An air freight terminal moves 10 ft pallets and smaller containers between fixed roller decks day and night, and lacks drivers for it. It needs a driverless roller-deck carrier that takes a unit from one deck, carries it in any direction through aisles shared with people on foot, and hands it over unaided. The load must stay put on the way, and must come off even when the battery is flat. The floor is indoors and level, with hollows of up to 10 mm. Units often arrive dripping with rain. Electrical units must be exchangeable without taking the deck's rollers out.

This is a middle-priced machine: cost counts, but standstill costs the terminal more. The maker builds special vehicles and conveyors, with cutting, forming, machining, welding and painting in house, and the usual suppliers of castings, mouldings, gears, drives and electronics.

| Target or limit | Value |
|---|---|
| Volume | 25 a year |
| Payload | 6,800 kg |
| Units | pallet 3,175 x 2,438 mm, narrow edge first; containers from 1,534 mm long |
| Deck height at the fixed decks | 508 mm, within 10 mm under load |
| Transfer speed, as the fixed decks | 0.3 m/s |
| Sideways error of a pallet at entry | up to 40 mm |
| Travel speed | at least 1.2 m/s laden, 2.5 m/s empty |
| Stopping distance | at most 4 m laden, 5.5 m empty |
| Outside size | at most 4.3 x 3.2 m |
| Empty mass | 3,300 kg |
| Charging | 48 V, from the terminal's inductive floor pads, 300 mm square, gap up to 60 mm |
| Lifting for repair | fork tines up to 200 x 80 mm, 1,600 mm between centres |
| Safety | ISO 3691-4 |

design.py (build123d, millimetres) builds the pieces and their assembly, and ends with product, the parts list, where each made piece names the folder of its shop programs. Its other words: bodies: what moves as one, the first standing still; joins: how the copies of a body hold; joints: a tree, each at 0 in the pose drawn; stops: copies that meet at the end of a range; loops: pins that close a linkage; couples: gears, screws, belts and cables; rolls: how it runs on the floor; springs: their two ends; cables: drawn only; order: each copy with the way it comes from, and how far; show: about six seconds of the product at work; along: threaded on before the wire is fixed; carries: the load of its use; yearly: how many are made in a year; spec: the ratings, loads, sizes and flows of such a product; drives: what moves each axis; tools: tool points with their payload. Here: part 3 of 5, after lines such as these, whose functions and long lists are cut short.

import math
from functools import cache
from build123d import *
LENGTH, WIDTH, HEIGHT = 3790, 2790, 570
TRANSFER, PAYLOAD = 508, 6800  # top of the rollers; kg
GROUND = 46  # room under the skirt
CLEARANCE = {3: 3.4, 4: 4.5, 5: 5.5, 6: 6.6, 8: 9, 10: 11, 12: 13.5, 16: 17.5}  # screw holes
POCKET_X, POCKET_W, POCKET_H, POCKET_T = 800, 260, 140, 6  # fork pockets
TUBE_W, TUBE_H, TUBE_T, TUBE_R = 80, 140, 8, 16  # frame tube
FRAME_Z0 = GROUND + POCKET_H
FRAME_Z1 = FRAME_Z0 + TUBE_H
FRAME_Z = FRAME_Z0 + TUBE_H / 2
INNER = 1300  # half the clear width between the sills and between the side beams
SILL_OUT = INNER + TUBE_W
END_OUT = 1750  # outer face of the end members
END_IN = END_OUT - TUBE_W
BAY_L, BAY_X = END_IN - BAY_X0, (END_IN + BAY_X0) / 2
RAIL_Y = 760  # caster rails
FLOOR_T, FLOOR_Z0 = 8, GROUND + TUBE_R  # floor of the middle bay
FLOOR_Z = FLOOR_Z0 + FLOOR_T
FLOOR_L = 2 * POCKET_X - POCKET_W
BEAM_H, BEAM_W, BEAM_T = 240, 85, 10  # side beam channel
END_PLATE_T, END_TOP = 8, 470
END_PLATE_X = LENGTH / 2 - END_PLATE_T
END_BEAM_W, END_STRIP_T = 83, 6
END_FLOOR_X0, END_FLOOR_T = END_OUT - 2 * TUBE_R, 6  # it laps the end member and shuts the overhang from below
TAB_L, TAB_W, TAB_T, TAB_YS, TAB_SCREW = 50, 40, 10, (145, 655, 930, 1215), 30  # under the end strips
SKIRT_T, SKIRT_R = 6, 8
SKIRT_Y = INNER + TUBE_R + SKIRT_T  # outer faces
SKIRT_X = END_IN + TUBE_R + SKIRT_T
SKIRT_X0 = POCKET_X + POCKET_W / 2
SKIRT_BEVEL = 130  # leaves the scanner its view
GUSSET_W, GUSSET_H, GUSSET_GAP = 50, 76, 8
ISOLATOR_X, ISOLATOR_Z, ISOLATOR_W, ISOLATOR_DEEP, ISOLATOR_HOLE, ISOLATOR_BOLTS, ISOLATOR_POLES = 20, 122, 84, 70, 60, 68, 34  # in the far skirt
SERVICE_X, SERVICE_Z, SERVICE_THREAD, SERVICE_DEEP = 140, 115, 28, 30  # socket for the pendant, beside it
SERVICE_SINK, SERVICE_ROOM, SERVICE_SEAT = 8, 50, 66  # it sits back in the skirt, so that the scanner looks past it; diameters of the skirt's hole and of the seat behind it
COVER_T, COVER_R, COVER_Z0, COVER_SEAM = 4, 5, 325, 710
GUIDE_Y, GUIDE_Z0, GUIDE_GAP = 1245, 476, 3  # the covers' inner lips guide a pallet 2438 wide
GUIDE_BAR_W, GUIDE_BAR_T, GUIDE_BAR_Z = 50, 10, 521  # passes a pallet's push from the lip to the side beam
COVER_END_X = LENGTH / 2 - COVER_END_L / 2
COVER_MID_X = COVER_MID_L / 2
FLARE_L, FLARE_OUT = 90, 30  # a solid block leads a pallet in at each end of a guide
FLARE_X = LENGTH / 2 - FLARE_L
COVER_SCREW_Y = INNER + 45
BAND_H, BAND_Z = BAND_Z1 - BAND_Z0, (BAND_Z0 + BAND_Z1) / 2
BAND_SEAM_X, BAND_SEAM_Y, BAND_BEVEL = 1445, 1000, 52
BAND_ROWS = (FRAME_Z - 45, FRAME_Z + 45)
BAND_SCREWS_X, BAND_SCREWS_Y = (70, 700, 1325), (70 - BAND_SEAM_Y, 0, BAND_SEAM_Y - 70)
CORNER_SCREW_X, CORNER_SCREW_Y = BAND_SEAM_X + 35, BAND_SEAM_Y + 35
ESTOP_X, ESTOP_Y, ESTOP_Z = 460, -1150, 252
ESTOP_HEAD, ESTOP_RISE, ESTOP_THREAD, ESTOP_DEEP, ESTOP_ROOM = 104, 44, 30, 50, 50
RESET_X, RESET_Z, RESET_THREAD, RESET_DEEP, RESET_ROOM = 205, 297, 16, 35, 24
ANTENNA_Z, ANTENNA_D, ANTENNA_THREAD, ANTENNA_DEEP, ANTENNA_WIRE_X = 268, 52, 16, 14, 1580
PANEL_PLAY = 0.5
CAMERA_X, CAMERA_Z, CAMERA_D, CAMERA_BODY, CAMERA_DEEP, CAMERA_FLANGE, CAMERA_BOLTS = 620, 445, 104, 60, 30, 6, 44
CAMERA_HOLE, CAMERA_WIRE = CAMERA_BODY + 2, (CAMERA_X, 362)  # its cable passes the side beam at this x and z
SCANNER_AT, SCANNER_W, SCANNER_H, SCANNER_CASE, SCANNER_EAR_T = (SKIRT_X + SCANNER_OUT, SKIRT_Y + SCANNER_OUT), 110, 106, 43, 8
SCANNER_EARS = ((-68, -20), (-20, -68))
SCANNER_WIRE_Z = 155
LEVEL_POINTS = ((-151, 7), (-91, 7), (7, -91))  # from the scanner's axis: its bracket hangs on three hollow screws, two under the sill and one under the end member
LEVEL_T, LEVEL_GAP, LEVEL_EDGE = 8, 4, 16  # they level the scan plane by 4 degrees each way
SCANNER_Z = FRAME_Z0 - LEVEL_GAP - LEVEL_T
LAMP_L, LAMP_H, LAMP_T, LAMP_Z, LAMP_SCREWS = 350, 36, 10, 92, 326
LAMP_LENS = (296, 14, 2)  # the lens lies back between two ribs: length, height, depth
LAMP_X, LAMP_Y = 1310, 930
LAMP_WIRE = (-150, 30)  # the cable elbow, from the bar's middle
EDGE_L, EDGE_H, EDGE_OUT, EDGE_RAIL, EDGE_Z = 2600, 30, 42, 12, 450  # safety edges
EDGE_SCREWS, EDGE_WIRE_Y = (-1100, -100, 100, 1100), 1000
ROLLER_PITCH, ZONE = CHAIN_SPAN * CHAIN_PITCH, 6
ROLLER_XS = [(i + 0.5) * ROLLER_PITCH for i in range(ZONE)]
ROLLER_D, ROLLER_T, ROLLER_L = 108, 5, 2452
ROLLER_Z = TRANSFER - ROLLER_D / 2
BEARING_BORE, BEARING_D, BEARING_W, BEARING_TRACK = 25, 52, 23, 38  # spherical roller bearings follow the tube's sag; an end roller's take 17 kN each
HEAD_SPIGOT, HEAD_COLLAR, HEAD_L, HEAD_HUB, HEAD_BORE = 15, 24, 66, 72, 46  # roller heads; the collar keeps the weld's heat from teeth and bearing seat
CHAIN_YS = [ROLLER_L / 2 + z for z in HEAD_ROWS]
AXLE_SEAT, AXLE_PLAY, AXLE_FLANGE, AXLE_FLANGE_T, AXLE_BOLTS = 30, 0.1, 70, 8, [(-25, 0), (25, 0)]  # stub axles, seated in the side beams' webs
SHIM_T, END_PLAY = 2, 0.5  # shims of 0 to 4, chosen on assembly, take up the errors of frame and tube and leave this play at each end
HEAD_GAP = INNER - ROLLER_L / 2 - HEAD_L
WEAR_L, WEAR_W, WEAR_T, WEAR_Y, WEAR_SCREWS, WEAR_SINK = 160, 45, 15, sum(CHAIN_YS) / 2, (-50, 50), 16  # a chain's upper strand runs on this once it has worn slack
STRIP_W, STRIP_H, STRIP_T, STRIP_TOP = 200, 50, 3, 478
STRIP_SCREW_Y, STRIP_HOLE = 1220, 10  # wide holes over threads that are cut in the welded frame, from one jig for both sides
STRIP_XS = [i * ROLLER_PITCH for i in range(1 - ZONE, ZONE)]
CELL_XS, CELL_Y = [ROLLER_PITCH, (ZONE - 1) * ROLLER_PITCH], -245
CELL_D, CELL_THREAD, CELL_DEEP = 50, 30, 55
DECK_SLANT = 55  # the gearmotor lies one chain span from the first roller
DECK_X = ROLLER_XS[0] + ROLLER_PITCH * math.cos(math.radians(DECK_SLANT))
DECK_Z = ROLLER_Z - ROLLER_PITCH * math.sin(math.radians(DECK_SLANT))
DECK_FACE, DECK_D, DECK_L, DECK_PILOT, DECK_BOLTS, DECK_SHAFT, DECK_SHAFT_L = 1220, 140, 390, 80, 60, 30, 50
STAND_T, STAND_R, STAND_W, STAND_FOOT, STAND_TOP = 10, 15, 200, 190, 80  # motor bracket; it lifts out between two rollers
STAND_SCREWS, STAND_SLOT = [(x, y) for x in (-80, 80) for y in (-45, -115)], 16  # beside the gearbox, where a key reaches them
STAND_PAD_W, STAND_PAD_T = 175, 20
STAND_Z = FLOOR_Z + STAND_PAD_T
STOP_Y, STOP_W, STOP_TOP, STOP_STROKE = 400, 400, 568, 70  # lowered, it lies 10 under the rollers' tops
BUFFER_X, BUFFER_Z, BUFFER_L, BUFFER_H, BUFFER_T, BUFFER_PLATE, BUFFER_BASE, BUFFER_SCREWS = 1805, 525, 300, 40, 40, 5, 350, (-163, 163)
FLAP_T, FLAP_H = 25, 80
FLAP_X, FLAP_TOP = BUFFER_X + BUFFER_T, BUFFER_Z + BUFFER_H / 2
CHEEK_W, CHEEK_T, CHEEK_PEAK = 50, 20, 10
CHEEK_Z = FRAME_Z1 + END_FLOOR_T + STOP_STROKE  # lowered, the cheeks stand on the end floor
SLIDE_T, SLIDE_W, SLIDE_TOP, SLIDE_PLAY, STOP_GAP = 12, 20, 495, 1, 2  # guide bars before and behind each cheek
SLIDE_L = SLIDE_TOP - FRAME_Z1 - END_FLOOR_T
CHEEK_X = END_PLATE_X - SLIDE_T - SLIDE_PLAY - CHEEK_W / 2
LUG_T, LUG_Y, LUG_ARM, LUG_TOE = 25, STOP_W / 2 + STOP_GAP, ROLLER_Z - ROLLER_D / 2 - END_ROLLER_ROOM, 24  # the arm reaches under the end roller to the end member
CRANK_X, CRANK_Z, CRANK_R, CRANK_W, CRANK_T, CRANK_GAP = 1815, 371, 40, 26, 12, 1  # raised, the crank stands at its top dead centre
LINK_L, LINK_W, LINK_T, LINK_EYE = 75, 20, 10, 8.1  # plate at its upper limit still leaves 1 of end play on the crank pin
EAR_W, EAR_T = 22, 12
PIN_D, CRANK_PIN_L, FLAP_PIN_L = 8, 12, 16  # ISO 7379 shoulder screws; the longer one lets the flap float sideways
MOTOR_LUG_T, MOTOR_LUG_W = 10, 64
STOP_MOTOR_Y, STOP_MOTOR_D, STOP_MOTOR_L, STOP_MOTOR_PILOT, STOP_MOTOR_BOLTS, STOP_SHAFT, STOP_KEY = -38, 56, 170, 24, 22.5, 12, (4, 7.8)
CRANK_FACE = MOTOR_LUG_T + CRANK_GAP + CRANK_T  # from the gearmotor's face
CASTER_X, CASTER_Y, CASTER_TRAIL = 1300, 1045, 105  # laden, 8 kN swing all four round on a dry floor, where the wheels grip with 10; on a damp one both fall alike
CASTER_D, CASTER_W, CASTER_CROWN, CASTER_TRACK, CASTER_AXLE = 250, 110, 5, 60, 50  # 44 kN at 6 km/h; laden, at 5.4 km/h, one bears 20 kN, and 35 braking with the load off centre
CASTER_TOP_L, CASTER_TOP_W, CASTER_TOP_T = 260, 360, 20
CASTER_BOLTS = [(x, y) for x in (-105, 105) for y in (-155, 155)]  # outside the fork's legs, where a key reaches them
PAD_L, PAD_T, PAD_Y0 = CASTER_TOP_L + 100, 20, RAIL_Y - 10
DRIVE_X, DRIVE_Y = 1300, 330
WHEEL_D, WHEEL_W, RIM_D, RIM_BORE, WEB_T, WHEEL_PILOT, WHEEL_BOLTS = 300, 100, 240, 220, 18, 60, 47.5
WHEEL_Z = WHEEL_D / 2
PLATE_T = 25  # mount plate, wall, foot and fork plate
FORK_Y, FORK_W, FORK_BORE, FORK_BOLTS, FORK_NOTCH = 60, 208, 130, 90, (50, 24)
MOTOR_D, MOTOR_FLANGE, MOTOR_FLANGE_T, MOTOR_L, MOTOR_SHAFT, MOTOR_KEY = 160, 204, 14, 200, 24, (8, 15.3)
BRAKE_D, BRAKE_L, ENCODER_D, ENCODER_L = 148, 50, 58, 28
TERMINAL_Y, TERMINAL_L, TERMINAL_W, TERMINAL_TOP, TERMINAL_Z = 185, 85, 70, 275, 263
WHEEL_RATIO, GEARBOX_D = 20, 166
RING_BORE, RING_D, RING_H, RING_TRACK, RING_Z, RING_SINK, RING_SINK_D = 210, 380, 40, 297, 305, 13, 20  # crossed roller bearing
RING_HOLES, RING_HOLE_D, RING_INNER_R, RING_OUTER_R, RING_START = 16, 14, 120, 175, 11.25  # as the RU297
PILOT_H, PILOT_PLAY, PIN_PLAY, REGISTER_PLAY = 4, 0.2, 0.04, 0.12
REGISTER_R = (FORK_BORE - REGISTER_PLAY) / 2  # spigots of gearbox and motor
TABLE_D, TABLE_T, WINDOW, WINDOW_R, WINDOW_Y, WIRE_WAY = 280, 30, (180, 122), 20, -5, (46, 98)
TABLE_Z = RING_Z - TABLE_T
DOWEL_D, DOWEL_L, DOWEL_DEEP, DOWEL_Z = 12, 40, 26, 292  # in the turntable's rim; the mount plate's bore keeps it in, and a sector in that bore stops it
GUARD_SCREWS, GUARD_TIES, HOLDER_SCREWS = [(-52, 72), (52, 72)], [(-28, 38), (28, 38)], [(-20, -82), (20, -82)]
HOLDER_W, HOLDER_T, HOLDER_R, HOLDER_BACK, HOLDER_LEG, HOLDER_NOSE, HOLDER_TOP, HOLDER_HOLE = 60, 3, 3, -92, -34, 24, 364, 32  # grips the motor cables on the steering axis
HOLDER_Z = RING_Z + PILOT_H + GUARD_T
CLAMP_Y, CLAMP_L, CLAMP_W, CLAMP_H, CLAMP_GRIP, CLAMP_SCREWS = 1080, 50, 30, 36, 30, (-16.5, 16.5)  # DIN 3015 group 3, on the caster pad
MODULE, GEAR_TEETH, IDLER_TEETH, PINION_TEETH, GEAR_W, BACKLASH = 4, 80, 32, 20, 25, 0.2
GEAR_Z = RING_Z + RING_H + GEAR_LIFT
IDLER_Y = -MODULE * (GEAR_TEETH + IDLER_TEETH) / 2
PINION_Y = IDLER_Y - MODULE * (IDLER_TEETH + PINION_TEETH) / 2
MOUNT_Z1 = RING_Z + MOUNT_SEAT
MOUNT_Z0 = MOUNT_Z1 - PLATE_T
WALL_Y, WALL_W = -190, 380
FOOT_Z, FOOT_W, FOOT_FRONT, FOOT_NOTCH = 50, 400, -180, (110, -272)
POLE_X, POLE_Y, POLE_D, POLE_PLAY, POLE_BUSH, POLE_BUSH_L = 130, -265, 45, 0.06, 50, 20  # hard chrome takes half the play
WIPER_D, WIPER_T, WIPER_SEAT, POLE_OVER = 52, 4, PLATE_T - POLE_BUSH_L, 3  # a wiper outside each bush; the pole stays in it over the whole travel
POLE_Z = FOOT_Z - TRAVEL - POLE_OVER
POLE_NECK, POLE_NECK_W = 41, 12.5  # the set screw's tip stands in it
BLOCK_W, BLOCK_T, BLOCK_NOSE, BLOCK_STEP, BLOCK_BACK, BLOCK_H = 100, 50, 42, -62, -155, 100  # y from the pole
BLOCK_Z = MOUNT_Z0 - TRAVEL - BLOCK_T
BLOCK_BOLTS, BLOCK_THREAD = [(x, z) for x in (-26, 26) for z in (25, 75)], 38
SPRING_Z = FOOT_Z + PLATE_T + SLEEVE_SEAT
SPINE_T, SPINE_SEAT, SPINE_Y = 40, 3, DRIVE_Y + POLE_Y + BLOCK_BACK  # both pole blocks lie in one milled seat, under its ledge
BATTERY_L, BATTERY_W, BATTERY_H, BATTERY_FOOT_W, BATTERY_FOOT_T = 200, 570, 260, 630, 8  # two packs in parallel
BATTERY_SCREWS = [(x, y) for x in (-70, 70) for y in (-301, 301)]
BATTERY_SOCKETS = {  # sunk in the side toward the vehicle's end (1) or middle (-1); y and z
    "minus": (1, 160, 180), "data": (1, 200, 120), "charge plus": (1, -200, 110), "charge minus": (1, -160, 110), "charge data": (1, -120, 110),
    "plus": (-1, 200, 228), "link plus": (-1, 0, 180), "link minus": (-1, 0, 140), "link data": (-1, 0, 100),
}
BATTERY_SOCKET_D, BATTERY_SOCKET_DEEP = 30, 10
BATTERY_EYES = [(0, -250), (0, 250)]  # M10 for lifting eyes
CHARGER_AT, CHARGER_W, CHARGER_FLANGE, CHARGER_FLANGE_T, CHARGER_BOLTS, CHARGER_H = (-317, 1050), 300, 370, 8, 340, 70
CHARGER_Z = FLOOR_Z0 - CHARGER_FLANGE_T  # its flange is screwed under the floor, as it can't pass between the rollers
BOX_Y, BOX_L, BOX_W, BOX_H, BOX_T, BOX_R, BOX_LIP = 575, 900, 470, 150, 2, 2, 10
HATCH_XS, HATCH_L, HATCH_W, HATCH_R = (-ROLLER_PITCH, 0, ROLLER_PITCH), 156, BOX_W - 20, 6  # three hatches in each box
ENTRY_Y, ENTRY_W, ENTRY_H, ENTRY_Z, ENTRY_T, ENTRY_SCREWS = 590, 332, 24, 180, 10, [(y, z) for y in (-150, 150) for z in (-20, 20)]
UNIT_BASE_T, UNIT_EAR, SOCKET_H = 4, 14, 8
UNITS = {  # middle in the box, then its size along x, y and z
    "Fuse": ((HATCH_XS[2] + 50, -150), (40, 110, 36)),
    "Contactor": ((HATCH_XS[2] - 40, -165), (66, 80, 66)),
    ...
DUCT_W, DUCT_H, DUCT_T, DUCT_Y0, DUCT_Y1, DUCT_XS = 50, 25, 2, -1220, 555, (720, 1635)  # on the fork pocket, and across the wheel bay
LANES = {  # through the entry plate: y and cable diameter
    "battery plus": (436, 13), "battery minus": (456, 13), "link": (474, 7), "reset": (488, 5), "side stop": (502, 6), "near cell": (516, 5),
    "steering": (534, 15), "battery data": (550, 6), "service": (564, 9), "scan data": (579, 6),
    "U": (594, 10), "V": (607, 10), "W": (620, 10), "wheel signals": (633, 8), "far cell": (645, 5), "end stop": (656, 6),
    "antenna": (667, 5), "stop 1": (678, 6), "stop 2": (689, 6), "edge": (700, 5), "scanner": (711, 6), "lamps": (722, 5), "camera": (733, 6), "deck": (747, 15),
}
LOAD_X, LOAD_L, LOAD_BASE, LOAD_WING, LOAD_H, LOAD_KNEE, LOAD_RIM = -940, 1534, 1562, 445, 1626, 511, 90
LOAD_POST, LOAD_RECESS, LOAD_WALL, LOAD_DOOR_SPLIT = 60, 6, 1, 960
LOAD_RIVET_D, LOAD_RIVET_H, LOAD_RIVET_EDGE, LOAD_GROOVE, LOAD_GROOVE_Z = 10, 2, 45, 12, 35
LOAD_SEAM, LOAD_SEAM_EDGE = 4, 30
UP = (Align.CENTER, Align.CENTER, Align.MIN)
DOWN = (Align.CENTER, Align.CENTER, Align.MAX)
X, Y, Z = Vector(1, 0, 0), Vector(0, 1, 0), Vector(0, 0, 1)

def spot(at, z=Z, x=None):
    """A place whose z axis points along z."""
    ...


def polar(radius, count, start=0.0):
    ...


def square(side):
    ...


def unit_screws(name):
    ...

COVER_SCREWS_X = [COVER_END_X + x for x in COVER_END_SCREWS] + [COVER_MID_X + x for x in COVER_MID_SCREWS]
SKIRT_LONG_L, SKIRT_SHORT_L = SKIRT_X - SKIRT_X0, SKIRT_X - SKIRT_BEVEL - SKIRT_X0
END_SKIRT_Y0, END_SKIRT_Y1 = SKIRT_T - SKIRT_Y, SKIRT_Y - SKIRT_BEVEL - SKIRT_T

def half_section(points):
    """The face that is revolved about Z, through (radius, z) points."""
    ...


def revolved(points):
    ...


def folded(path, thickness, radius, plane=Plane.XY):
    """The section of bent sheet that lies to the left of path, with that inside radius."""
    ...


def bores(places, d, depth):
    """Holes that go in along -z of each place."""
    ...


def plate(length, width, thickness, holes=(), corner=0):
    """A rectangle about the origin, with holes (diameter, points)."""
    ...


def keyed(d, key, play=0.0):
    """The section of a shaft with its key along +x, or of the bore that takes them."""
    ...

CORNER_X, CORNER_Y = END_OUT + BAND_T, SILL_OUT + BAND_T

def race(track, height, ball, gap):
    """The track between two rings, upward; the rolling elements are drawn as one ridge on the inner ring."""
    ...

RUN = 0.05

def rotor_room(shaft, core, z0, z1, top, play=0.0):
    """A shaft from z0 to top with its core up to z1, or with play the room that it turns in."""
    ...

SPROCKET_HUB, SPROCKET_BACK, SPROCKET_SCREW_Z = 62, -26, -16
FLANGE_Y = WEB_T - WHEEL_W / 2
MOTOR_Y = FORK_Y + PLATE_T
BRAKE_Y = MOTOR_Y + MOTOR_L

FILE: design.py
def carrier_section(play):
    return [(60 + play, FLANGE_Y), (60 + play, -8 - play), (75 + play, -8 - play), (75 + play, 38 + play)]


@cache
def make_wheel_gearbox():
    with BuildPart() as housing:
        inside = [(60 + RUN, -20), *carrier_section(RUN)[1:], (22 + RUN, 38 + RUN), (22 + RUN, FORK_Y + 6)]
        outside = [(REGISTER_R - 1, FORK_Y + 6), (REGISTER_R, FORK_Y + 5), (REGISTER_R, FORK_Y), (MOTOR_FLANGE / 2, FORK_Y), (MOTOR_FLANGE / 2, FORK_Y - 20), (GEARBOX_D / 2, FORK_Y - 20), (GEARBOX_D / 2, -20)]
        revolve(half_section(inside + outside), axis=Axis.Z)
        add(bores([Pos(x, y, FORK_Y) for x, y in polar(FORK_BOLTS, 6)], 10, 20), mode=Mode.SUBTRACT)
    return housing.part


@cache
def make_wheel_gearbox_output():
    with BuildPart() as carrier:
        pilot = [(0, FLANGE_Y - 6), (WHEEL_PILOT / 2 - 1, FLANGE_Y - 6), (WHEEL_PILOT / 2, FLANGE_Y - 5), (WHEEL_PILOT / 2, FLANGE_Y)]
        revolve(half_section([*pilot, *carrier_section(0), (22 + RUN, 38), (22 + RUN, 34 + RUN), (28, 34 + RUN), (28, 10 - RUN), (0, 10 - RUN)]), axis=Axis.Z)
        add(bores([spot((x, y, FLANGE_Y), -Z) for x, y in polar(WHEEL_BOLTS, 8)], 12, 22), mode=Mode.SUBTRACT)
    return carrier.part


@cache
def make_wheel_gearbox_input():
    with BuildPart() as sun:
        add(rotor_room(44, 55, 10, 34, FORK_Y + 6))
        extrude(Pos(0, 0, FORK_Y + 6) * keyed(MOTOR_SHAFT, MOTOR_KEY), amount=30, dir=-Z, mode=Mode.SUBTRACT)
    return sun.part


def traction_rotor(play):
    """Shaft, rotor core, brake disc and encoder disc."""
    steps = [(15, MOTOR_Y - 10), (48, MOTOR_Y + 35), (15, BRAKE_Y - 35), (56, BRAKE_Y + 8), (10, BRAKE_Y + 18), (20, BRAKE_Y + BRAKE_L + 10), (0, BRAKE_Y + BRAKE_L + 14)]
    points = [(0, steps[0][1])]
    for (before, _), (r, z) in zip([(0, 0)] + steps, steps):
        z += -play if r > before else play
        points += [(before + play * bool(before), z), (r + play * bool(r), z)]
    return revolved(points[1:])


@cache
def make_traction_motor():
    r = MOTOR_D / 2
    with BuildPart() as case:
        revolve(half_section([(0, MOTOR_Y - 5), (REGISTER_R - 1, MOTOR_Y - 5), (REGISTER_R, MOTOR_Y - 4), (REGISTER_R, MOTOR_Y), (MOTOR_FLANGE / 2, MOTOR_Y),
                              (MOTOR_FLANGE / 2, MOTOR_Y + MOTOR_FLANGE_T), (r, MOTOR_Y + MOTOR_FLANGE_T), (r, BRAKE_Y), (0, BRAKE_Y)]), axis=Axis.Z)
        with BuildSketch(Plane.XY.offset(MOTOR_Y + 30)):  # cooling ribs, clear of the screws
            for start in (20, 30, 40):
                with PolarLocations(r, 6, start):
                    Rectangle(20, 4)
        extrude(amount=MOTOR_L - 40)
        with Locations((0, r - 15, TERMINAL_Y)):
            Box(TERMINAL_W, TERMINAL_TOP - WHEEL_Z - r + 15, TERMINAL_L, align=(Align.CENTER, Align.MIN, Align.MIN))
        add(traction_rotor(RUN), mode=Mode.SUBTRACT)
        add(bores([Pos(x, y, MOTOR_Y + MOTOR_FLANGE_T) for x, y in polar(FORK_BOLTS, 6)], CLEARANCE[10], MOTOR_FLANGE_T), mode=Mode.SUBTRACT)
    return case.part


@cache
def make_traction_brake():
    with BuildPart() as brake:
        with Locations((0, 0, BRAKE_Y)):
            Cylinder(BRAKE_D / 2, BRAKE_L, align=UP)
        chamfer(brake.edges().group_by(Axis.Z)[-1], 4)
        add(traction_rotor(RUN), mode=Mode.SUBTRACT)
    return brake.part


@cache
def make_traction_encoder():
    with BuildPart() as encoder:
        with Locations((0, 0, BRAKE_Y + BRAKE_L)):
            Cylinder(ENCODER_D / 2, ENCODER_L, align=UP)
        chamfer(encoder.edges().group_by(Axis.Z)[-1], 4)
        add(traction_rotor(RUN), mode=Mode.SUBTRACT)
    return encoder.part


@cache
def make_traction_rotor():
    with BuildPart() as rotor:
        add(traction_rotor(0))
        extrude(Pos(0, 0, MOTOR_Y - 10) * keyed(MOTOR_SHAFT, MOTOR_KEY, 0.3), amount=MOTOR_Y - FORK_Y + 12, dir=-Z)
    return rotor.part


@cache
def make_drive_tyre():
    with BuildPart() as tyre:
        Cylinder(WHEEL_D / 2, WHEEL_W)
        fillet(tyre.edges().filter_by(GeomType.CIRCLE), 8)
        Hole(RIM_D / 2)
    return tyre.part


# ================================================================ bought casters; the origin is on the floor, under the swivel
CASTER_RACE, CASTER_RACE_H, CASTER_RIM = 170, 24, 210
CASTER_RACE_Z = FRAME_Z1 - CASTER_TOP_T - CASTER_RACE_H


def caster_track(gap):
    return [(r, CASTER_RACE_Z + z) for r, z in race(CASTER_RACE, CASTER_RACE_H, 8, gap)]


@cache
def make_caster_top():
    with BuildPart() as top:
        with Locations((0, 0, FRAME_Z1 - CASTER_TOP_T)):
            add(plate(CASTER_TOP_L, CASTER_TOP_W, CASTER_TOP_T, [(CLEARANCE[16], CASTER_BOLTS), (CASTER_RACE - 40, [(0, 0)])], 20))
        revolve(half_section([(110, CASTER_RACE_Z + CASTER_RACE_H), (110, CASTER_RACE_Z), *caster_track(0.03)]), axis=Axis.Z)
    return top.part


@cache
def make_caster_fork():
    crown, leg, axle = CASTER_RACE_Z - 2, CASTER_TRACK + CASTER_W / 2 + 0.5, CASTER_D / 2
    with BuildPart() as fork:
        track = caster_track(-0.03)
        revolve(half_section([(55, track[-1][1] - 1), (55, crown), (track[0][0], crown), *track[1:-1], (track[-1][0], track[-1][1] - 1)]), axis=Axis.Z)
        with BuildSketch(Plane.XY.offset(crown)):
            RectangleRounded(190, 2 * leg + 24, 10)
        extrude(amount=-18)
        with BuildSketch(Plane.XZ.offset(leg), Plane.XZ.offset(-leg - 12)):
            Polygon((-85, crown - 18), (CASTER_TRAIL - 35, axle - 20), (CASTER_TRAIL + 40, axle), (85, crown - 18), align=None)
            with Locations((CASTER_TRAIL, axle)):
                Circle(41)
        extrude(amount=12)
        with Locations(spot((CASTER_TRAIL, 0, axle), Y)):
            Cylinder(CASTER_AXLE / 2, 2 * leg)
            Cylinder(CASTER_AXLE / 2 + 10, 2 * CASTER_TRACK - CASTER_W - 1)
        with BuildSketch(Plane.XZ.offset(leg + 12), Plane.XZ.offset(-leg - 26)):  # the axle's head and nut
            with Locations((CASTER_TRAIL, axle)):
                RegularPolygon(26, 6)
        extrude(amount=14)
    return fork.part


@cache
def make_caster_wheel():
    w, bore, rim = CASTER_W / 2, CASTER_AXLE / 2 + RUN, CASTER_RIM / 2
    side = [(bore, w), (48, w), (55, 10), (rim - 20, 10), (rim - 12, w), (rim, w)]
    return revolved(side + [(r, -z) for r, z in side[::-1]])


@cache
def make_caster_tread():
    w, rim, edge = CASTER_W / 2, CASTER_RIM / 2, CASTER_D / 2 - CASTER_CROWN
    with BuildPart() as tread:
        with BuildSketch(Plane.XZ) as section:
            with BuildLine():
                Polyline((edge, -w), (rim, -w), (rim, w), (edge, w))
                ThreePointArc((edge, w), (CASTER_D / 2, 0), (edge, -w))
            make_face()
            fillet(section.vertices().group_by(Axis.X)[-1], 6)
        revolve(axis=Axis.Z)
    return tread.part


# ================================================================ bought sensors and signals; a panel's front lies on z = 0
def dome(d, z0, z1, rim):
    """A cap with an upright rim."""
    with BuildPart() as cap:
        with BuildSketch(Plane.XZ):
            with BuildLine():
                Polyline((0, z1), (0, z0), (d / 2, z0), (d / 2, z0 + rim))
                TangentArc((0, z1), (d / 2, z0 + rim), tangent=(1, 0))
            make_face()
        revolve(axis=Axis.Z)
    return cap.part


def panel_body(collar, rise, thread, deep):
    return revolved([(0, -deep), (thread / 2 - 1, -deep), (thread / 2, 1 - deep), (thread / 2, 0), (collar / 2, 0), (collar / 2, rise), (0, rise)])


@cache
def make_emergency_stop_body():
    return panel_body(70, 12, ESTOP_THREAD, ESTOP_DEEP)


@cache
def make_emergency_stop_head():
    return dome(ESTOP_HEAD, 12, ESTOP_RISE, 8)


@cache
def make_reset_button():
    return panel_body(22, 7, RESET_THREAD, RESET_DEEP)


@cache
def make_service_socket():
    return panel_body(40, 18, SERVICE_THREAD, SERVICE_DEEP)


@cache
def make_isolator_body():
    """It is screwed to the panel's back."""
    with BuildPart() as body:
        with BuildSketch(Plane.XY.offset(-SKIRT_T)):
            RectangleRounded(ISOLATOR_W, ISOLATOR_W, 6)
        extrude(amount=12 - ISOLATOR_DEEP)
        with Locations((0, 0, -SKIRT_T)):
            Cylinder((ISOLATOR_HOLE - PANEL_PLAY) / 2, SKIRT_T + 4, align=UP)
            with Locations(*square(ISOLATOR_POLES)):  # terminal studs in their boots
                Cylinder(12, ISOLATOR_DEEP, align=DOWN)
        add(bores([Pos(x, y, -SKIRT_T) for x, y in square(ISOLATOR_BOLTS)], 5, 14), mode=Mode.SUBTRACT)
    return body.part


@cache
def make_isolator_handle():
    with BuildPart() as handle:
        Cylinder(ISOLATOR_HOLE / 2 - 2, 6, align=UP)
        with BuildSketch():
            SlotOverall(ISOLATOR_HOLE - 6, 14)
        extrude(amount=30)
        with Locations(spot((12, 0, 18), Y)):  # for a padlock
            Hole(4)
    return handle.part


@cache
def make_photocell():
    return panel_body(CELL_D, 2, CELL_THREAD, CELL_DEEP)


@cache
def make_antenna():
    with BuildPart() as antenna:
        add(dome(ANTENNA_D, 0, 34, 12))
        Cylinder(ANTENNA_THREAD / 2, ANTENNA_DEEP, align=DOWN)
    return antenna.part


@cache
def make_camera():
    with BuildPart() as camera:
        revolve(half_section([(0, -CAMERA_DEEP), (CAMERA_BODY / 2, -CAMERA_DEEP), (CAMERA_BODY / 2, 0), (CAMERA_D / 2, 0), (CAMERA_D / 2, CAMERA_FLANGE), (38, CAMERA_FLANGE), (30, 18), (0, 18)]), axis=Axis.Z)
        add(bores([Pos(x, y, CAMERA_FLANGE) for x, y in polar(CAMERA_BOLTS, 3, 90)], CLEARANCE[4], CAMERA_FLANGE), mode=Mode.SUBTRACT)
    return camera.part


@cache
def make_camera_dome():
    return dome(50, 18, 40, 2)

@cache
def make_laser_scanner():
    """It hangs head down; the scan plane lies in the cone."""
    with BuildPart() as scanner:
        with BuildSketch():
            RectangleRounded(SCANNER_W, SCANNER_W, 30)
        extrude(amount=-SCANNER_CASE)
        revolve(half_section([(0, -SCANNER_CASE), (42, -SCANNER_CASE), (52, 12 - SCANNER_H), (SCANNER_W / 2, 12 - SCANNER_H), (SCANNER_W / 2, 3 - SCANNER_H), (SCANNER_W / 2 - 3, -SCANNER_H), (0, -SCANNER_H)]), axis=Axis.Z)
        with BuildSketch():
            for ear, angle in zip(SCANNER_EARS, (0, 90)):
                with Locations(Location(ear, angle) * Pos(10, 0)):
                    SlotCenterToCenter(20, 20)
        extrude(amount=-SCANNER_EAR_T)
        add(bores([Pos(x, y) for x, y in SCANNER_EARS], CLEARANCE[6], SCANNER_EAR_T), mode=Mode.SUBTRACT)
    return scanner.part


@cache
def make_light_bar():
    with BuildPart() as lamp:
        add(plate(LAMP_L, LAMP_H, 5, [(CLEARANCE[5], [(-LAMP_SCREWS / 2, 0), (LAMP_SCREWS / 2, 0)])], 3))
        Box(LAMP_SCREWS - 16, LAMP_H - 8, LAMP_T, align=UP)
        fillet(lamp.edges().group_by(Axis.Z)[-1].filter_by(Axis.X), 4)
        with Locations((0, 0, LAMP_T)):
            Box(*LAMP_LENS, align=DOWN, mode=Mode.SUBTRACT)
        with Locations((LAMP_WIRE[0], LAMP_WIRE[1] - 2)):  # cable elbow
            Box(24, 26, LAMP_T, align=UP)
    return lamp.part


@cache
def make_safety_edge():
    """A hollow rubber switching profile on its rail."""
    with BuildPart() as edge:
        with BuildSketch(Plane.YZ):
            Rectangle(EDGE_H, EDGE_OUT - EDGE_H / 2, align=(Align.CENTER, Align.MIN))
            with Locations((0, EDGE_OUT - EDGE_H / 2)):
                Circle(EDGE_H / 2)
                Circle(EDGE_H / 2 - 4, mode=Mode.SUBTRACT)
        extrude(amount=EDGE_L / 2, both=True)
        add(bores([spot((y, 0, 0), -Z) for y in EDGE_SCREWS], 8, EDGE_RAIL), mode=Mode.SUBTRACT)
    return edge.part


# ================================================================ bought electrics
@cache
def make_battery():
    with BuildPart() as battery:
        add(plate(BATTERY_L, BATTERY_FOOT_W, BATTERY_FOOT_T, [(CLEARANCE[8], BATTERY_SCREWS)], 12))
        with BuildSketch():
            RectangleRounded(BATTERY_L, BATTERY_W, 12)
        extrude(amount=BATTERY_H)
        with BuildSketch(Plane.XY.offset(BATTERY_H)):  # bead in the lid
            RectangleRounded(BATTERY_L - 90, BATTERY_W - 120, 20)
        extrude(amount=-3, mode=Mode.SUBTRACT)
        sockets = [spot((side * BATTERY_L / 2, y, z - FLOOR_Z), side * X) for side, y, z in BATTERY_SOCKETS.values()]
        add(bores(sockets, BATTERY_SOCKET_D, BATTERY_SOCKET_DEEP), mode=Mode.SUBTRACT)
        add(bores([Pos(x, y, BATTERY_H) for x, y in BATTERY_EYES], 10, 20), mode=Mode.SUBTRACT)
    return battery.part


@cache
def make_charging_receiver():
    with BuildPart() as receiver:
        add(plate(CHARGER_FLANGE, CHARGER_FLANGE, CHARGER_FLANGE_T, [(CLEARANCE[8], square(CHARGER_BOLTS))], 12))
        with BuildSketch(Plane.XY.offset(GROUND - CHARGER_Z)):
            RectangleRounded(CHARGER_W, CHARGER_W, 20)
        extrude(amount=FLOOR_Z - GROUND + CHARGER_H)
    return receiver.part


PORTS = {  # sockets on each unit's top, from its middle
    "Fuse": {"in": (0, -40), "out": (-5, -20), "tap": (10, 45)},
    "Contactor": {"in": (-5, 20), "out": (0, -15), "coil": (-20, 0)},
    "Traction inverter": {"plus": (25, -80), "minus": (45, -10), "U": (65, 10), "V": (60, 45), "W": (60, 70), "signals": (40, 85), "bus": (-5, 80), "next": (-60, -60),
                          "branches": (-40, -55), "return": (-60, 80), "encoder": (10, 60), "logic": (-30, 70), "release": (45, -75)},
    "Branch fuse": {"in": (24, 0), "steering": (0, 0), "deck": (-24, 0)},
    "Steering drive": {"supply": (55, -10), "motor": (65, 15), "bus": (-15, -30), "next": (30, 10), "encoder": (35, 30), "logic": (-55, -10), "release": (-55, 10)},
    "Deck drive": {"supply": (25, 0), "motor": (65, 30), "bus": (-55, -20), "logic": (-55, 25), "release": (60, -15)},
    "Converter": {"plus": (30, -30), "minus": (65, -25), "safety": (60, 0), "board": (60, 20), "computer": (30, 0), "rail": (30, 30), "inverter": (-25, 35), "steering": (-20, -20),
                  "deck": (-60, 0)},
    "Rescue relays": {"service": (0, -5), "rail": (5, 75), "pendant": (0, 15), "wheel": (0, -45), "steering": (5, -75), "deck": (5, 45)},
    "Safety controller": {"supply": (-40, 60), "coil": (15, 60), "bus": (-40, -75), "network": (40, 5), "reset": (15, -75), "side stop": (-10, -50), "near cell": (40, -50),
                          "far cell": (40, -25), "end stop": (20, -15), "edge": (40, 35), "scanner": (40, 55), "enable": (40, 75), "speed": (40, -75), "angle": (-10, -75),
                          "pendant": (-20, 30)},
    "Computer": {"supply": (0, 50), "bus": (-10, 70), "safety": (-30, 20), "link": (30, -70), "antenna": (45, 45), "camera": (40, 70), "scanner": (35, -20), "battery": (40, -45)},
}


@cache
def make_unit(name):
    """A boxed unit on its base plate, with a keyed socket for each cable."""
    (x0, y0), (length, width, height) = UNITS[name]
    with BuildPart() as unit:
        add(plate(length, width + 2 * UNIT_EAR, UNIT_BASE_T, [(CLEARANCE[5], [(x - x0, y - y0) for x, y in unit_screws(name)])], 4))
        with BuildSketch():
            RectangleRounded(length, width, 4)
        extrude(amount=height)
        with Locations(*[(x, y, height) for x, y in PORTS[name].values()]):
            Cylinder(8, SOCKET_H, align=UP)
    return unit.part


@cache
def make_grommet(hole_d, bore_d):
    bore, hole, rim = bore_d / 2, hole_d / 2, hole_d / 2 + 3
    return revolved([(bore, -SKIRT_T), (hole - 0.5, -SKIRT_T), (hole + 0.2, 1 - SKIRT_T), (hole + 0.2, 0), (rim, 0), (rim, 2), (bore + 1, 2), (bore, 1)])


@cache
def make_sheet_grommet(hole_d, bore_d, top):
    bore, hole = bore_d / 2, hole_d / 2
    return revolved([(bore, -1), (bore + 2, -3), (hole, -3), (hole + 1.5, 0), (hole, 0), (hole, top), (hole + 5, top), (hole + 5, top + 3), (bore + 2, top + 3), (bore, top + 1)])


@cache
def make_cable_entry():
    holes = [(d + 1, [(y - ENTRY_Y, 0)]) for y, d in LANES.values()]
    return plate(ENTRY_W + 24, 56, ENTRY_T, [(CLEARANCE[4], ENTRY_SCREWS), *holes], 6)


# ================================================================ the load
def load_outline(inset, plane):
    near, wing = -LOAD_BASE / 2, -LOAD_BASE / 2 - LOAD_WING
    with BuildSketch(plane) as outline:
        Polygon((near, 0), (-near, 0), (-near, LOAD_H), (wing, LOAD_H), (wing, LOAD_KNEE), (near, LOAD_RIM), align=None)
        if inset:
            offset(amount=-inset, kind=Kind.INTERSECTION)
    return outline.sketch


@cache
def make_container():
    near, wing, inside = -LOAD_BASE / 2, -LOAD_BASE / 2 - LOAD_WING, LOAD_L - 2 * LOAD_POST
    slope = Vector(0, LOAD_WING, LOAD_RIM - LOAD_KNEE)
    with BuildPart() as container:
        extrude(load_outline(0, Plane.YZ), amount=LOAD_L / 2, both=True)
        extrude(load_outline(LOAD_RECESS + LOAD_WALL, Plane.YZ), amount=LOAD_L / 2 - LOAD_RECESS - LOAD_WALL, both=True, mode=Mode.SUBTRACT)
        for s in (-1, 1):  # panels lie back between the frame's profiles
            extrude(load_outline(LOAD_POST, Plane.YZ.offset(s * (LOAD_L / 2 - LOAD_RECESS / 2))), amount=LOAD_RECESS / 2, both=True, mode=Mode.SUBTRACT)
        panels = [(spot((0, wing, (LOAD_H + LOAD_KNEE) / 2 - 10), -Y), LOAD_H - LOAD_KNEE - LOAD_POST - 40), (spot((0, -near, LOAD_H / 2), Y), LOAD_H - 2 * LOAD_POST),
                  (spot((0, -LOAD_WING / 2, LOAD_H)), LOAD_BASE + LOAD_WING - 2 * LOAD_POST), (spot(Vector(0, wing, LOAD_KNEE) + slope / 2, slope.cross(X)), slope.length - 20)]
        for place, height in panels:
            with Locations(place):
                Box(inside, height, LOAD_RECESS, align=DOWN, mode=Mode.SUBTRACT)
        with Locations(spot((LOAD_L / 2 - LOAD_RECESS, 0, 0), X)):  # door post, hinge rail, latches and document pouch
            for y, z, width, height in ((near + 20, LOAD_H / 2 + 20, 70, LOAD_H - 120), (0, LOAD_DOOR_SPLIT, LOAD_BASE - 80, 30), (near + 230, 800, 130, 170), (-near - 230, 800, 130, 170), (wing + 230, 1020, 220, 320)):
                with Locations((y, z)):
                    Box(width, height, LOAD_RECESS, align=UP)
            with Locations((near + 230, 800, LOAD_RECESS), (-near - 230, 800, LOAD_RECESS)):  # each latch's lever lies in a pan
                Box(90, 130, LOAD_RECESS - 1, align=DOWN, mode=Mode.SUBTRACT)
                Box(24, 100, LOAD_RECESS, align=DOWN)
        with Locations(*[spot((0, s * near, LOAD_GROOVE_Z), -s * Y) for s in (-1, 1)], *[spot((s * LOAD_L / 2, 0, LOAD_GROOVE_Z), s * X) for s in (-1, 1)]):  # groove in the base rail
            Box(inside, LOAD_GROOVE, LOAD_RECESS / 2, align=DOWN, mode=Mode.SUBTRACT)
        with BuildSketch(Plane.XZ.offset(-wing)):  # seams along the wing's posts and top rail
            with Locations((0, LOAD_H - LOAD_SEAM_EDGE)):
                Rectangle(LOAD_L - 2 * LOAD_SEAM_EDGE, LOAD_SEAM)
                with GridLocations(LOAD_L - 2 * LOAD_SEAM_EDGE, 0, 2, 1):
                    Rectangle(LOAD_SEAM, LOAD_H - LOAD_KNEE - LOAD_POST, align=(Align.CENTER, Align.MAX))
        extrude(amount=-LOAD_RECESS / 2, mode=Mode.SUBTRACT)
        with BuildSketch(Plane.XZ.offset(-wing)):  # rivets round the wing's panel
            for z, across, up, columns, rows in (((LOAD_H + LOAD_DOOR_SPLIT) / 2 - 40, LOAD_L - 2 * LOAD_RIVET_EDGE, 70, 2, 9), (LOAD_H - LOAD_RIVET_EDGE, 110, 0, 13, 1), (LOAD_KNEE + 25, 55, 0, 25, 1)):
                with Locations((0, z)):
                    with GridLocations(across, up, columns, rows):
                        Circle(LOAD_RIVET_D / 2)
        extrude(amount=LOAD_RIVET_H)
    return container.part


@cache
def make_container_strap():
    with BuildPart() as strap:
        with BuildSketch():
            Polygon((-8, 0), (-22, -250), (22, -250), (8, 0), align=None)
        extrude(amount=12)
    return strap.part


@cache
def make_door_handle():
    with BuildPart() as handle:
        extrude(folded([(-110, 0), (-70, 0), (-50, 20), (50, 20), (70, 0), (110, 0)], 3, 6, Plane.XZ), amount=14, both=True)
    return handle.part


# ================================================================ where the copies stand
def each(frames, *places):
    return [frame * place for frame in frames for place in places or [Location()]]


def both(*places):
    return each(HALVES, *places)


HALVES = [Location(), Rot(0, 0, 180)]
ENDS = [Location(), Rot(180, 0, 0)]
ACROSS = Rot(0, 0, 90)
SKIRT_Z, STRIP_UNDER = GROUND + POCKET_H / 2, STRIP_TOP - STRIP_T
ROLLERS = both(*[spot((x, 0, ROLLER_Z), Y) for x in ROLLER_XS])
END_ROLLERS = ROLLERS[ZONE - 1::ZONE]
INNER_ROLLERS = [roller for i, roller in enumerate(ROLLERS) if i % ZONE < ZONE - 1]
HEADS = each(ENDS, Pos(0, 0, ROLLER_L / 2))
ROLLER_ENDS = each(ROLLERS, *HEADS)
AXLES = each(ROLLER_ENDS, Pos(0, 0, HEAD_L + HEAD_GAP + BEAM_T + SHIM_T))
CHAIN_GUIDES = both(*[Pos(x, WEAR_Y, STRIP_UNDER + WEAR_T / 2) for x in STRIP_XS[ZONE:]])
STOPS = both(Pos(0, -STOP_Y, 0), Pos(0, STOP_Y, 0))
BUFFERS = each(STOPS, spot((FLAP_X, 0, BUFFER_Z), -X))
STOP_MOTORS = each(STOPS, spot((CRANK_X, STOP_MOTOR_Y, CRANK_Z), -Y))
CRANKS = each(STOP_MOTORS, Rot(0, 0, 90))
EAR_FACE = CRANK_FACE - (FLAP_PIN_L - CRANK_PIN_L) / 2
END_STRIPS = both(Pos(END_PLATE_X, 0, END_TOP - END_STRIP_T / 2))
TABS = both(*[Pos(END_PLATE_X - TAB_L / 2, s * y, END_TOP - END_STRIP_T - TAB_T) for s in (-1, 1) for y in TAB_YS])
GUIDE_BAR = Pos(0, GUIDE_Y + COVER_T + GUIDE_BAR_W / 2, GUIDE_BAR_Z)
CASTERS = [Pos(sx * CASTER_X, sy * CASTER_Y, 0) for sx, sy in ((1, -1), (1, 1), (-1, 1), (-1, -1))]
CASTER_WHEELS = each(CASTERS, *[spot((CASTER_TRAIL, s * CASTER_TRACK, CASTER_D / 2), Y) for s in (-1, 1)])
MODULES = both(Pos(DRIVE_X, DRIVE_Y, 0))
CLAMPS = both(Pos(DRIVE_X, CLAMP_Y, FRAME_Z1 + PAD_T))
POLES = each(MODULES, Pos(-POLE_X, POLE_Y, 0), Pos(POLE_X, POLE_Y, 0))
WHEELS = each(MODULES, spot((0, 0, WHEEL_Z), Y, -X))
IDLERS, PINIONS = each(MODULES, Pos(0, IDLER_Y, 0)), each(MODULES, Pos(0, PINION_Y, 0))
DECK_MOTORS = both(spot((DECK_X, DECK_FACE, DECK_Z), Y, -X))
MOTOR_SPROCKETS = each(DECK_MOTORS, Pos(0, 0, CHAIN_YS[0] - DECK_FACE))
STANDS = both(Pos(DECK_X, DECK_FACE, STAND_Z))
BATTERIES = both(Pos(ROLLER_PITCH, 0, FLOOR_Z))
BOXES = both(Pos(0, BOX_Y, FLOOR_Z))
HATCHES = each(BOXES, *[Pos(x, 0, BOX_H) for x in HATCH_XS])
ENTRIES = both(spot((BOX_L / 2, ENTRY_Y, ENTRY_Z), X))
ESTOPS = both(spot((ESTOP_X, -CORNER_Y, ESTOP_Z), -Y), spot((CORNER_X, ESTOP_Y, ESTOP_Z), X))
RESETS = both(spot((RESET_X, -CORNER_Y, RESET_Z), -Y))
ANTENNAS = both(spot((CORNER_X - BAND_BEVEL / 2, BAND_BEVEL / 2 - CORNER_Y, ANTENNA_Z), X - Y, Z))
CAMERAS = both(spot((CAMERA_X, WIDTH / 2, CAMERA_Z), Y, -X))
SCANNERS = both(Pos(*SCANNER_AT, SCANNER_Z))
LEVELLERS = each(SCANNERS, *[spot((x, y, LEVEL_T + LEVEL_GAP), -Z) for x, y in LEVEL_POINTS])
LAMPS = both(spot((LAMP_X, SKIRT_Y, LAMP_Z), Y, -X), spot((SKIRT_X, LAMP_Y, LAMP_Z), X), spot((SKIRT_X, -LAMP_Y, LAMP_Z), X), spot((LAMP_X, -SKIRT_Y, LAMP_Z), -Y))
CELLS = both(*[Pos(x, CELL_Y, STRIP_TOP) for x in CELL_XS])
ISOLATOR, SERVICE = spot((ISOLATOR_X, SKIRT_Y, ISOLATOR_Z), Y), spot((SERVICE_X, SKIRT_Y - SERVICE_SINK, SERVICE_Z), Y)
MIDDLE_SKIRTS = both(spot((0, SKIRT_T - SKIRT_Y, SKIRT_Z), -Y))
GROMMETS = {  # by the piece that they sit in, for one half
    "Grommet": {
        "Sill": [spot((x, -INNER, z), Y) for x, z in ((RESET_X, RESET_Z), (ANTENNA_WIRE_X, ANTENNA_Z))],
        "End plate": [spot((END_PLATE_X, EDGE_WIRE_Y, EDGE_Z), -X)],
        "Scanner skirt": [LAMPS[0] * spot((*LAMP_WIRE, -SKIRT_T), -Z)],
        "End skirt": each(LAMPS[1:3], spot((*LAMP_WIRE, -SKIRT_T), -Z)),
        "Long skirt": [LAMPS[3] * spot((*LAMP_WIRE, -SKIRT_T), -Z)],
    },
    "Wide grommet": {
        "Sill": [spot((ESTOP_X, -INNER, ESTOP_Z), Y)],
        "End member": [spot((END_IN, ESTOP_Y, ESTOP_Z), -X)],
        "Side beam": [spot((CAMERA_WIRE[0], INNER, CAMERA_WIRE[1]), -Y)],
        "Scanner skirt": [spot((SKIRT_X - SKIRT_BEVEL / 2, SKIRT_Y - SKIRT_BEVEL / 2, SCANNER_WIRE_Z), -X - Y, Z) * Pos(0, 0, SKIRT_T)],
    },
}
LOAD = Pos(LOAD_X, 0, TRANSFER)
RING_INNER, RING_OUTER = polar(RING_INNER_R, RING_HOLES, RING_START), polar(RING_OUTER_R, RING_HOLES, RING_START)
PLAIN_XS = [x for x in STRIP_XS if abs(x) not in CELL_XS]

AT = {
    "Floor": [Pos(0, 0, FLOOR_Z0)],
    "Fork pocket": both(Pos(POCKET_X, 0, SKIRT_Z) * ACROSS),
    "Cross member": both(Pos(POCKET_X, 0, FRAME_Z) * ACROSS),
    "Sill": both(Pos(0, -INNER - TUBE_W / 2, FRAME_Z)),
    "End member": both(Pos(END_IN + TUBE_W / 2, 0, FRAME_Z) * ACROSS),
    "Caster rail": both(Pos(BAY_X, -RAIL_Y, FRAME_Z), Pos(BAY_X, RAIL_Y, FRAME_Z)),
    "Caster pad": both(*[Pos(CASTER_X, 0, FRAME_Z1) * Rot(0, 0, a) * Pos(0, (PAD_Y0 + INNER) / 2, 0) for a in (180, 0)]),
    "Drive beam": both(Pos(BAY_X, SPINE_Y + SPINE_SEAT - SPINE_T / 2, FRAME_Z)),
    "Side beam": both(spot((0, INNER, FRAME_Z1 + BEAM_H / 2), Y)),
    "Strip bracket": both(*[spot((x, INNER, STRIP_UNDER), -Z) for x in STRIP_XS]),
    "End plate": both(spot((END_PLATE_X, 0, FRAME_Z1), X)),
    "End floor": both(Pos((END_PLATE_X + END_FLOOR_X0) / 2, 0, FRAME_Z1) * ACROSS),
    "Strip tab": TABS,
    "Guide flare": each(both(Pos(FLARE_X + FLARE_L / 2, 0, (HEIGHT + END_TOP) / 2)), *each(ENDS, Pos(0, INNER, 0))),
    "Stop lug": each(STOPS, *[spot((END_PLATE_X, y, FRAME_Z1), -Y) for y in (-LUG_Y, LUG_Y + LUG_T)]),
    "Stop guide": each(STOPS, *[spot((CHEEK_X + sx * ((CHEEK_W + SLIDE_T) / 2 + SLIDE_PLAY), sy * (LUG_Y - SLIDE_W / 2), SLIDE_TOP - SLIDE_L / 2), X, Z) for sy in (-1, 1) for sx in (-1, 1)]),
    "Motor lug": STOP_MOTORS,
    "Motor pad": each(STANDS, Pos(0, STAND_PAD_W / 2 - STAND_FOOT, -STAND_PAD_T)),
    "Cable duct": both(*[Pos(x, (DUCT_Y0 + DUCT_Y1) / 2, z) * ACROSS for x, z in zip(DUCT_XS, (FRAME_Z0, FRAME_Z1))]),
    "Middle skirt": MIDDLE_SKIRTS[:1],
    "Switch skirt": MIDDLE_SKIRTS[1:],
    "Service seat": [SERVICE],
    "Long skirt": both(spot((SKIRT_X0 + SKIRT_LONG_L / 2, SKIRT_T - SKIRT_Y, SKIRT_Z), -Y)),
    "Scanner skirt": both(Pos(SKIRT_X - SKIRT_BEVEL, SKIRT_Y, SKIRT_Z)),
    "End skirt": both(spot((SKIRT_X - SKIRT_T, (END_SKIRT_Y0 + END_SKIRT_Y1) / 2, SKIRT_Z), X)),
    "Pocket gusset": both(spot((FLOOR_L / 2 - GUSSET_GAP - GUSSET_W, -SKIRT_Y, FRAME_Z0), -Y), spot((SKIRT_X0 + GUSSET_GAP + GUSSET_W, -SKIRT_Y - SKIRT_T, FRAME_Z0), Y, -X)),
    # covers
    "Right cover": both(Pos(COVER_END_X, WIDTH / 2, HEIGHT)),
    "Camera cover": both(Pos(COVER_MID_X, WIDTH / 2, HEIGHT)),
    "Middle cover": both(Pos(-COVER_MID_X, WIDTH / 2, HEIGHT)),
    "Left cover": both(Pos(-COVER_END_X, WIDTH / 2, HEIGHT)),
    "End guide bar": both(*[Pos(s * (COVER_END_X - FLARE_L / 2), 0, 0) * GUIDE_BAR for s in (1, -1)]),
    "Middle guide bar": both(GUIDE_BAR),
    "Cover screw": both(*[Pos(s * x, COVER_SCREW_Y, HEIGHT) for s in (-1, 1) for x in COVER_SCREWS_X]),
    "Button band": both(spot((BAND_SEAM_X / 2, -SILL_OUT, BAND_Z), -Y)),
    "Side band": both(spot((-BAND_SEAM_X / 2, -SILL_OUT, BAND_Z), -Y)),
    "End band": both(spot((END_OUT, 0, BAND_Z), X)),
    "Scanner corner": both(Pos(CORNER_X, CORNER_Y, BAND_Z)),
    "Antenna corner": both(Pos(CORNER_X, -CORNER_Y, BAND_Z)),
    "Side band screw": both(*[spot((s * x, -CORNER_Y, z), -Y) for s in (-1, 1) for x in (*BAND_SCREWS_X, CORNER_SCREW_X) for z in BAND_ROWS]),
    "End band screw": both(*[spot((CORNER_X, y, z), X) for y in (*BAND_SCREWS_Y, -CORNER_SCREW_Y, CORNER_SCREW_Y) for z in BAND_ROWS]),
    "Deck strip": [spot((x, 0, STRIP_TOP), -Z, Y) for x in PLAIN_XS],
    "Sensor strip": each(CELLS, spot((0, -CELL_Y, 0), -Z, Y)),
    "Strip screw": both(*[Pos(x, STRIP_SCREW_Y, STRIP_TOP) for x in STRIP_XS]),
    "Middle end strip": END_STRIPS,
    "Outer end strip": each(END_STRIPS, *ENDS),
    "End strip screw": each(TABS, Pos(TAB_L / 2 - TAB_SCREW, 0, TAB_T + END_STRIP_T)),
    # rollers
    "Roller tube": INNER_ROLLERS,
    "Sprocket head": each(INNER_ROLLERS, HEADS[0]),
    "Idle head": each(INNER_ROLLERS, HEADS[1]),
    "End roller tube": END_ROLLERS,
    "End sprocket head": each(END_ROLLERS, HEADS[0]),
    "End idle head": each(END_ROLLERS, HEADS[1]),
    "Roller bearing outer ring": each(ROLLER_ENDS, Pos(0, 0, HEAD_L - BEARING_W)),
    "Roller bearing inner ring": each(ROLLER_ENDS, Pos(0, 0, HEAD_L - BEARING_W)),
    "Roller axle": AXLES,
    "Axle shim": each(AXLES, Pos(0, 0, -SHIM_T)),
    "Axle screw": each(AXLES, *[Pos(x, y, AXLE_FLANGE_T) for x, y in AXLE_BOLTS]),
    "Chain guide": CHAIN_GUIDES,
    "Chain guide screw": each(CHAIN_GUIDES, *[Pos(x, 0, (WEAR_T - WEAR_SINK) / 2 + 1.12 * 6) for x in WEAR_SCREWS]),
    "Chain": both(spot((ROLLER_XS[0], CHAIN_YS[0], ROLLER_Z), Y, X.rotate(Axis.Y, DECK_SLANT)), *[spot((x, CHAIN_YS[1 - i % 2], ROLLER_Z), Y) for i, x in enumerate(ROLLER_XS[:-1])]),
    "Motor bracket": STANDS,
    "Bracket washer": each(STANDS, *[Pos(x, y, STAND_T) for x, y in STAND_SCREWS]),
    "Bracket screw": each(STANDS, *[Pos(x, y, STAND_T + 2.5) for x, y in STAND_SCREWS]),
    "Deck gearmotor": DECK_MOTORS,
    "Deck gearmotor shaft": DECK_MOTORS,
    "Deck gearmotor screw": each(DECK_MOTORS, *[Pos(x, y, STAND_T) for x, y in polar(DECK_BOLTS, 4, 45)]),
    "Motor sprocket": MOTOR_SPROCKETS,
    "Sprocket set screw": each(MOTOR_SPROCKETS, spot((0, SPROCKET_HUB / 2, SPROCKET_SCREW_Z), Y)),
    # plate stops
    "Stop flap": each(STOPS, spot((FLAP_X, 0, FLAP_TOP - FLAP_H / 2), X)),
    "Stop cheek": each(STOPS, *[spot((CHEEK_X, y, CHEEK_Z), -Y) for y in (CHEEK_T - STOP_W / 2, STOP_W / 2)]),
    "Stop ear": each(STOP_MOTORS, Pos(0, CRANK_R + LINK_L, EAR_FACE - EAR_T)),
    "Stop buffer": BUFFERS,
    "Buffer screw": each(BUFFERS, *[Pos(y, 0, BUFFER_PLATE) for y in BUFFER_SCREWS]),
    "Stop gearmotor": STOP_MOTORS,
    "Stop gearmotor shaft": CRANKS,
    "Stop gearmotor screw": each(STOP_MOTORS, *[Pos(x, y, MOTOR_LUG_T) for x, y in polar(STOP_MOTOR_BOLTS, 4, 45)]),
    "Stop crank": each(CRANKS, Pos(0, 0, CRANK_FACE - CRANK_T)),
    "Crank set screw": each(CRANKS, spot((0, STOP_SHAFT / 2 + 6, CRANK_FACE - CRANK_T / 2), Y)),
    "Stop link": each(CRANKS, Pos(CRANK_R + LINK_L / 2, 0, CRANK_FACE + (CRANK_PIN_L - LINK_T) / 2)),
    "Crank pin": each(CRANKS, Pos(CRANK_R, 0, CRANK_FACE)),
    "Flap pin": each(CRANKS, Pos(CRANK_R + LINK_L, 0, EAR_FACE)),
    # casters
    "Caster top": CASTERS,
    "Caster fork": CASTERS,
    "Caster wheel": CASTER_WHEELS,
    "Caster tread": CASTER_WHEELS,
    "Caster screw": each(CASTERS, *[spot((x, y, FRAME_Z1 - CASTER_TOP_T), -Z) for x, y in CASTER_BOLTS]),
    # drive modules
    "Mount plate": each(MODULES, Pos(0, 0, MOUNT_Z0)),
    "Mount wall": each(MODULES, spot((0, WALL_Y, (MOUNT_Z0 + FOOT_Z + PLATE_T) / 2), -Y)),
    "Mount foot": each(MODULES, Pos(0, 0, FOOT_Z)),
    "Upper pole bush": each(POLES, Pos(0, 0, MOUNT_Z0)),
    "Lower pole bush": each(POLES, Pos(0, 0, FOOT_Z + WIPER_SEAT)),
    "Pole wiper": each(POLES, Pos(0, 0, MOUNT_Z1 - WIPER_SEAT), spot((0, 0, FOOT_Z + WIPER_SEAT), -Z)),
    "Guide pole": each(POLES, Pos(0, 0, POLE_Z)),
    "Pole block": each(POLES, Pos(0, 0, BLOCK_Z)),
    "Pole set screw": each(MODULES, *[spot((s * (POLE_X + POLE_NECK / 2 + 25), POLE_Y, BLOCK_Z + BLOCK_T / 2), s * X) for s in (-1, 1)]),

    "Block screw": each(POLES, *[spot((x, BLOCK_BACK + SPINE_SEAT - SPINE_T, BLOCK_Z + z), -Y) for x, z in BLOCK_BOLTS]),
    "Spring sleeve": each(POLES, Pos(0, 0, FOOT_Z + PLATE_T)),
    "Suspension spring": each(POLES, Pos(0, 0, SPRING_Z)),
    "Slewing outer ring": each(MODULES, Pos(0, 0, RING_Z)),
    "Slewing inner ring": each(MODULES, Pos(0, 0, RING_Z)),
    "Outer ring screw": each(MODULES, *[Pos(x, y, RING_Z + RING_H - RING_SINK) for x, y in RING_OUTER]),
    "Inner ring screw": each(MODULES, *[Pos(x, y, GEAR_Z + GEAR_W - RING_SINK) for x, y in RING_INNER]),
    "Turntable": each(MODULES, Pos(0, 0, TABLE_Z)),
    "Fork plate": each(MODULES, spot((0, MOTOR_Y, WHEEL_Z), -Y)),
    "Steering dowel": each(MODULES, spot((0, TABLE_D / 2 - DOWEL_DEEP, DOWEL_Z), Y)),
    "Tyre guard": each(MODULES, Pos(0, 0, RING_Z + PILOT_H)),
    "Guard screw": each(MODULES, *[Pos(x, y, HOLDER_Z) for x, y in GUARD_SCREWS]),
    "Cable holder": each(MODULES, Pos(0, 0, HOLDER_Z)),
    "Holder screw": each(MODULES, *[Pos(x, y, HOLDER_Z + HOLDER_T) for x, y in HOLDER_SCREWS]),
    "Holder grommet": each(MODULES, Pos(0, 0, HOLDER_TOP - HOLDER_T)),
    "Hose clamp": CLAMPS,
    "Hose clamp screw": each(CLAMPS, *[Pos(x, 0, CLAMP_GRIP) for x in CLAMP_SCREWS]),
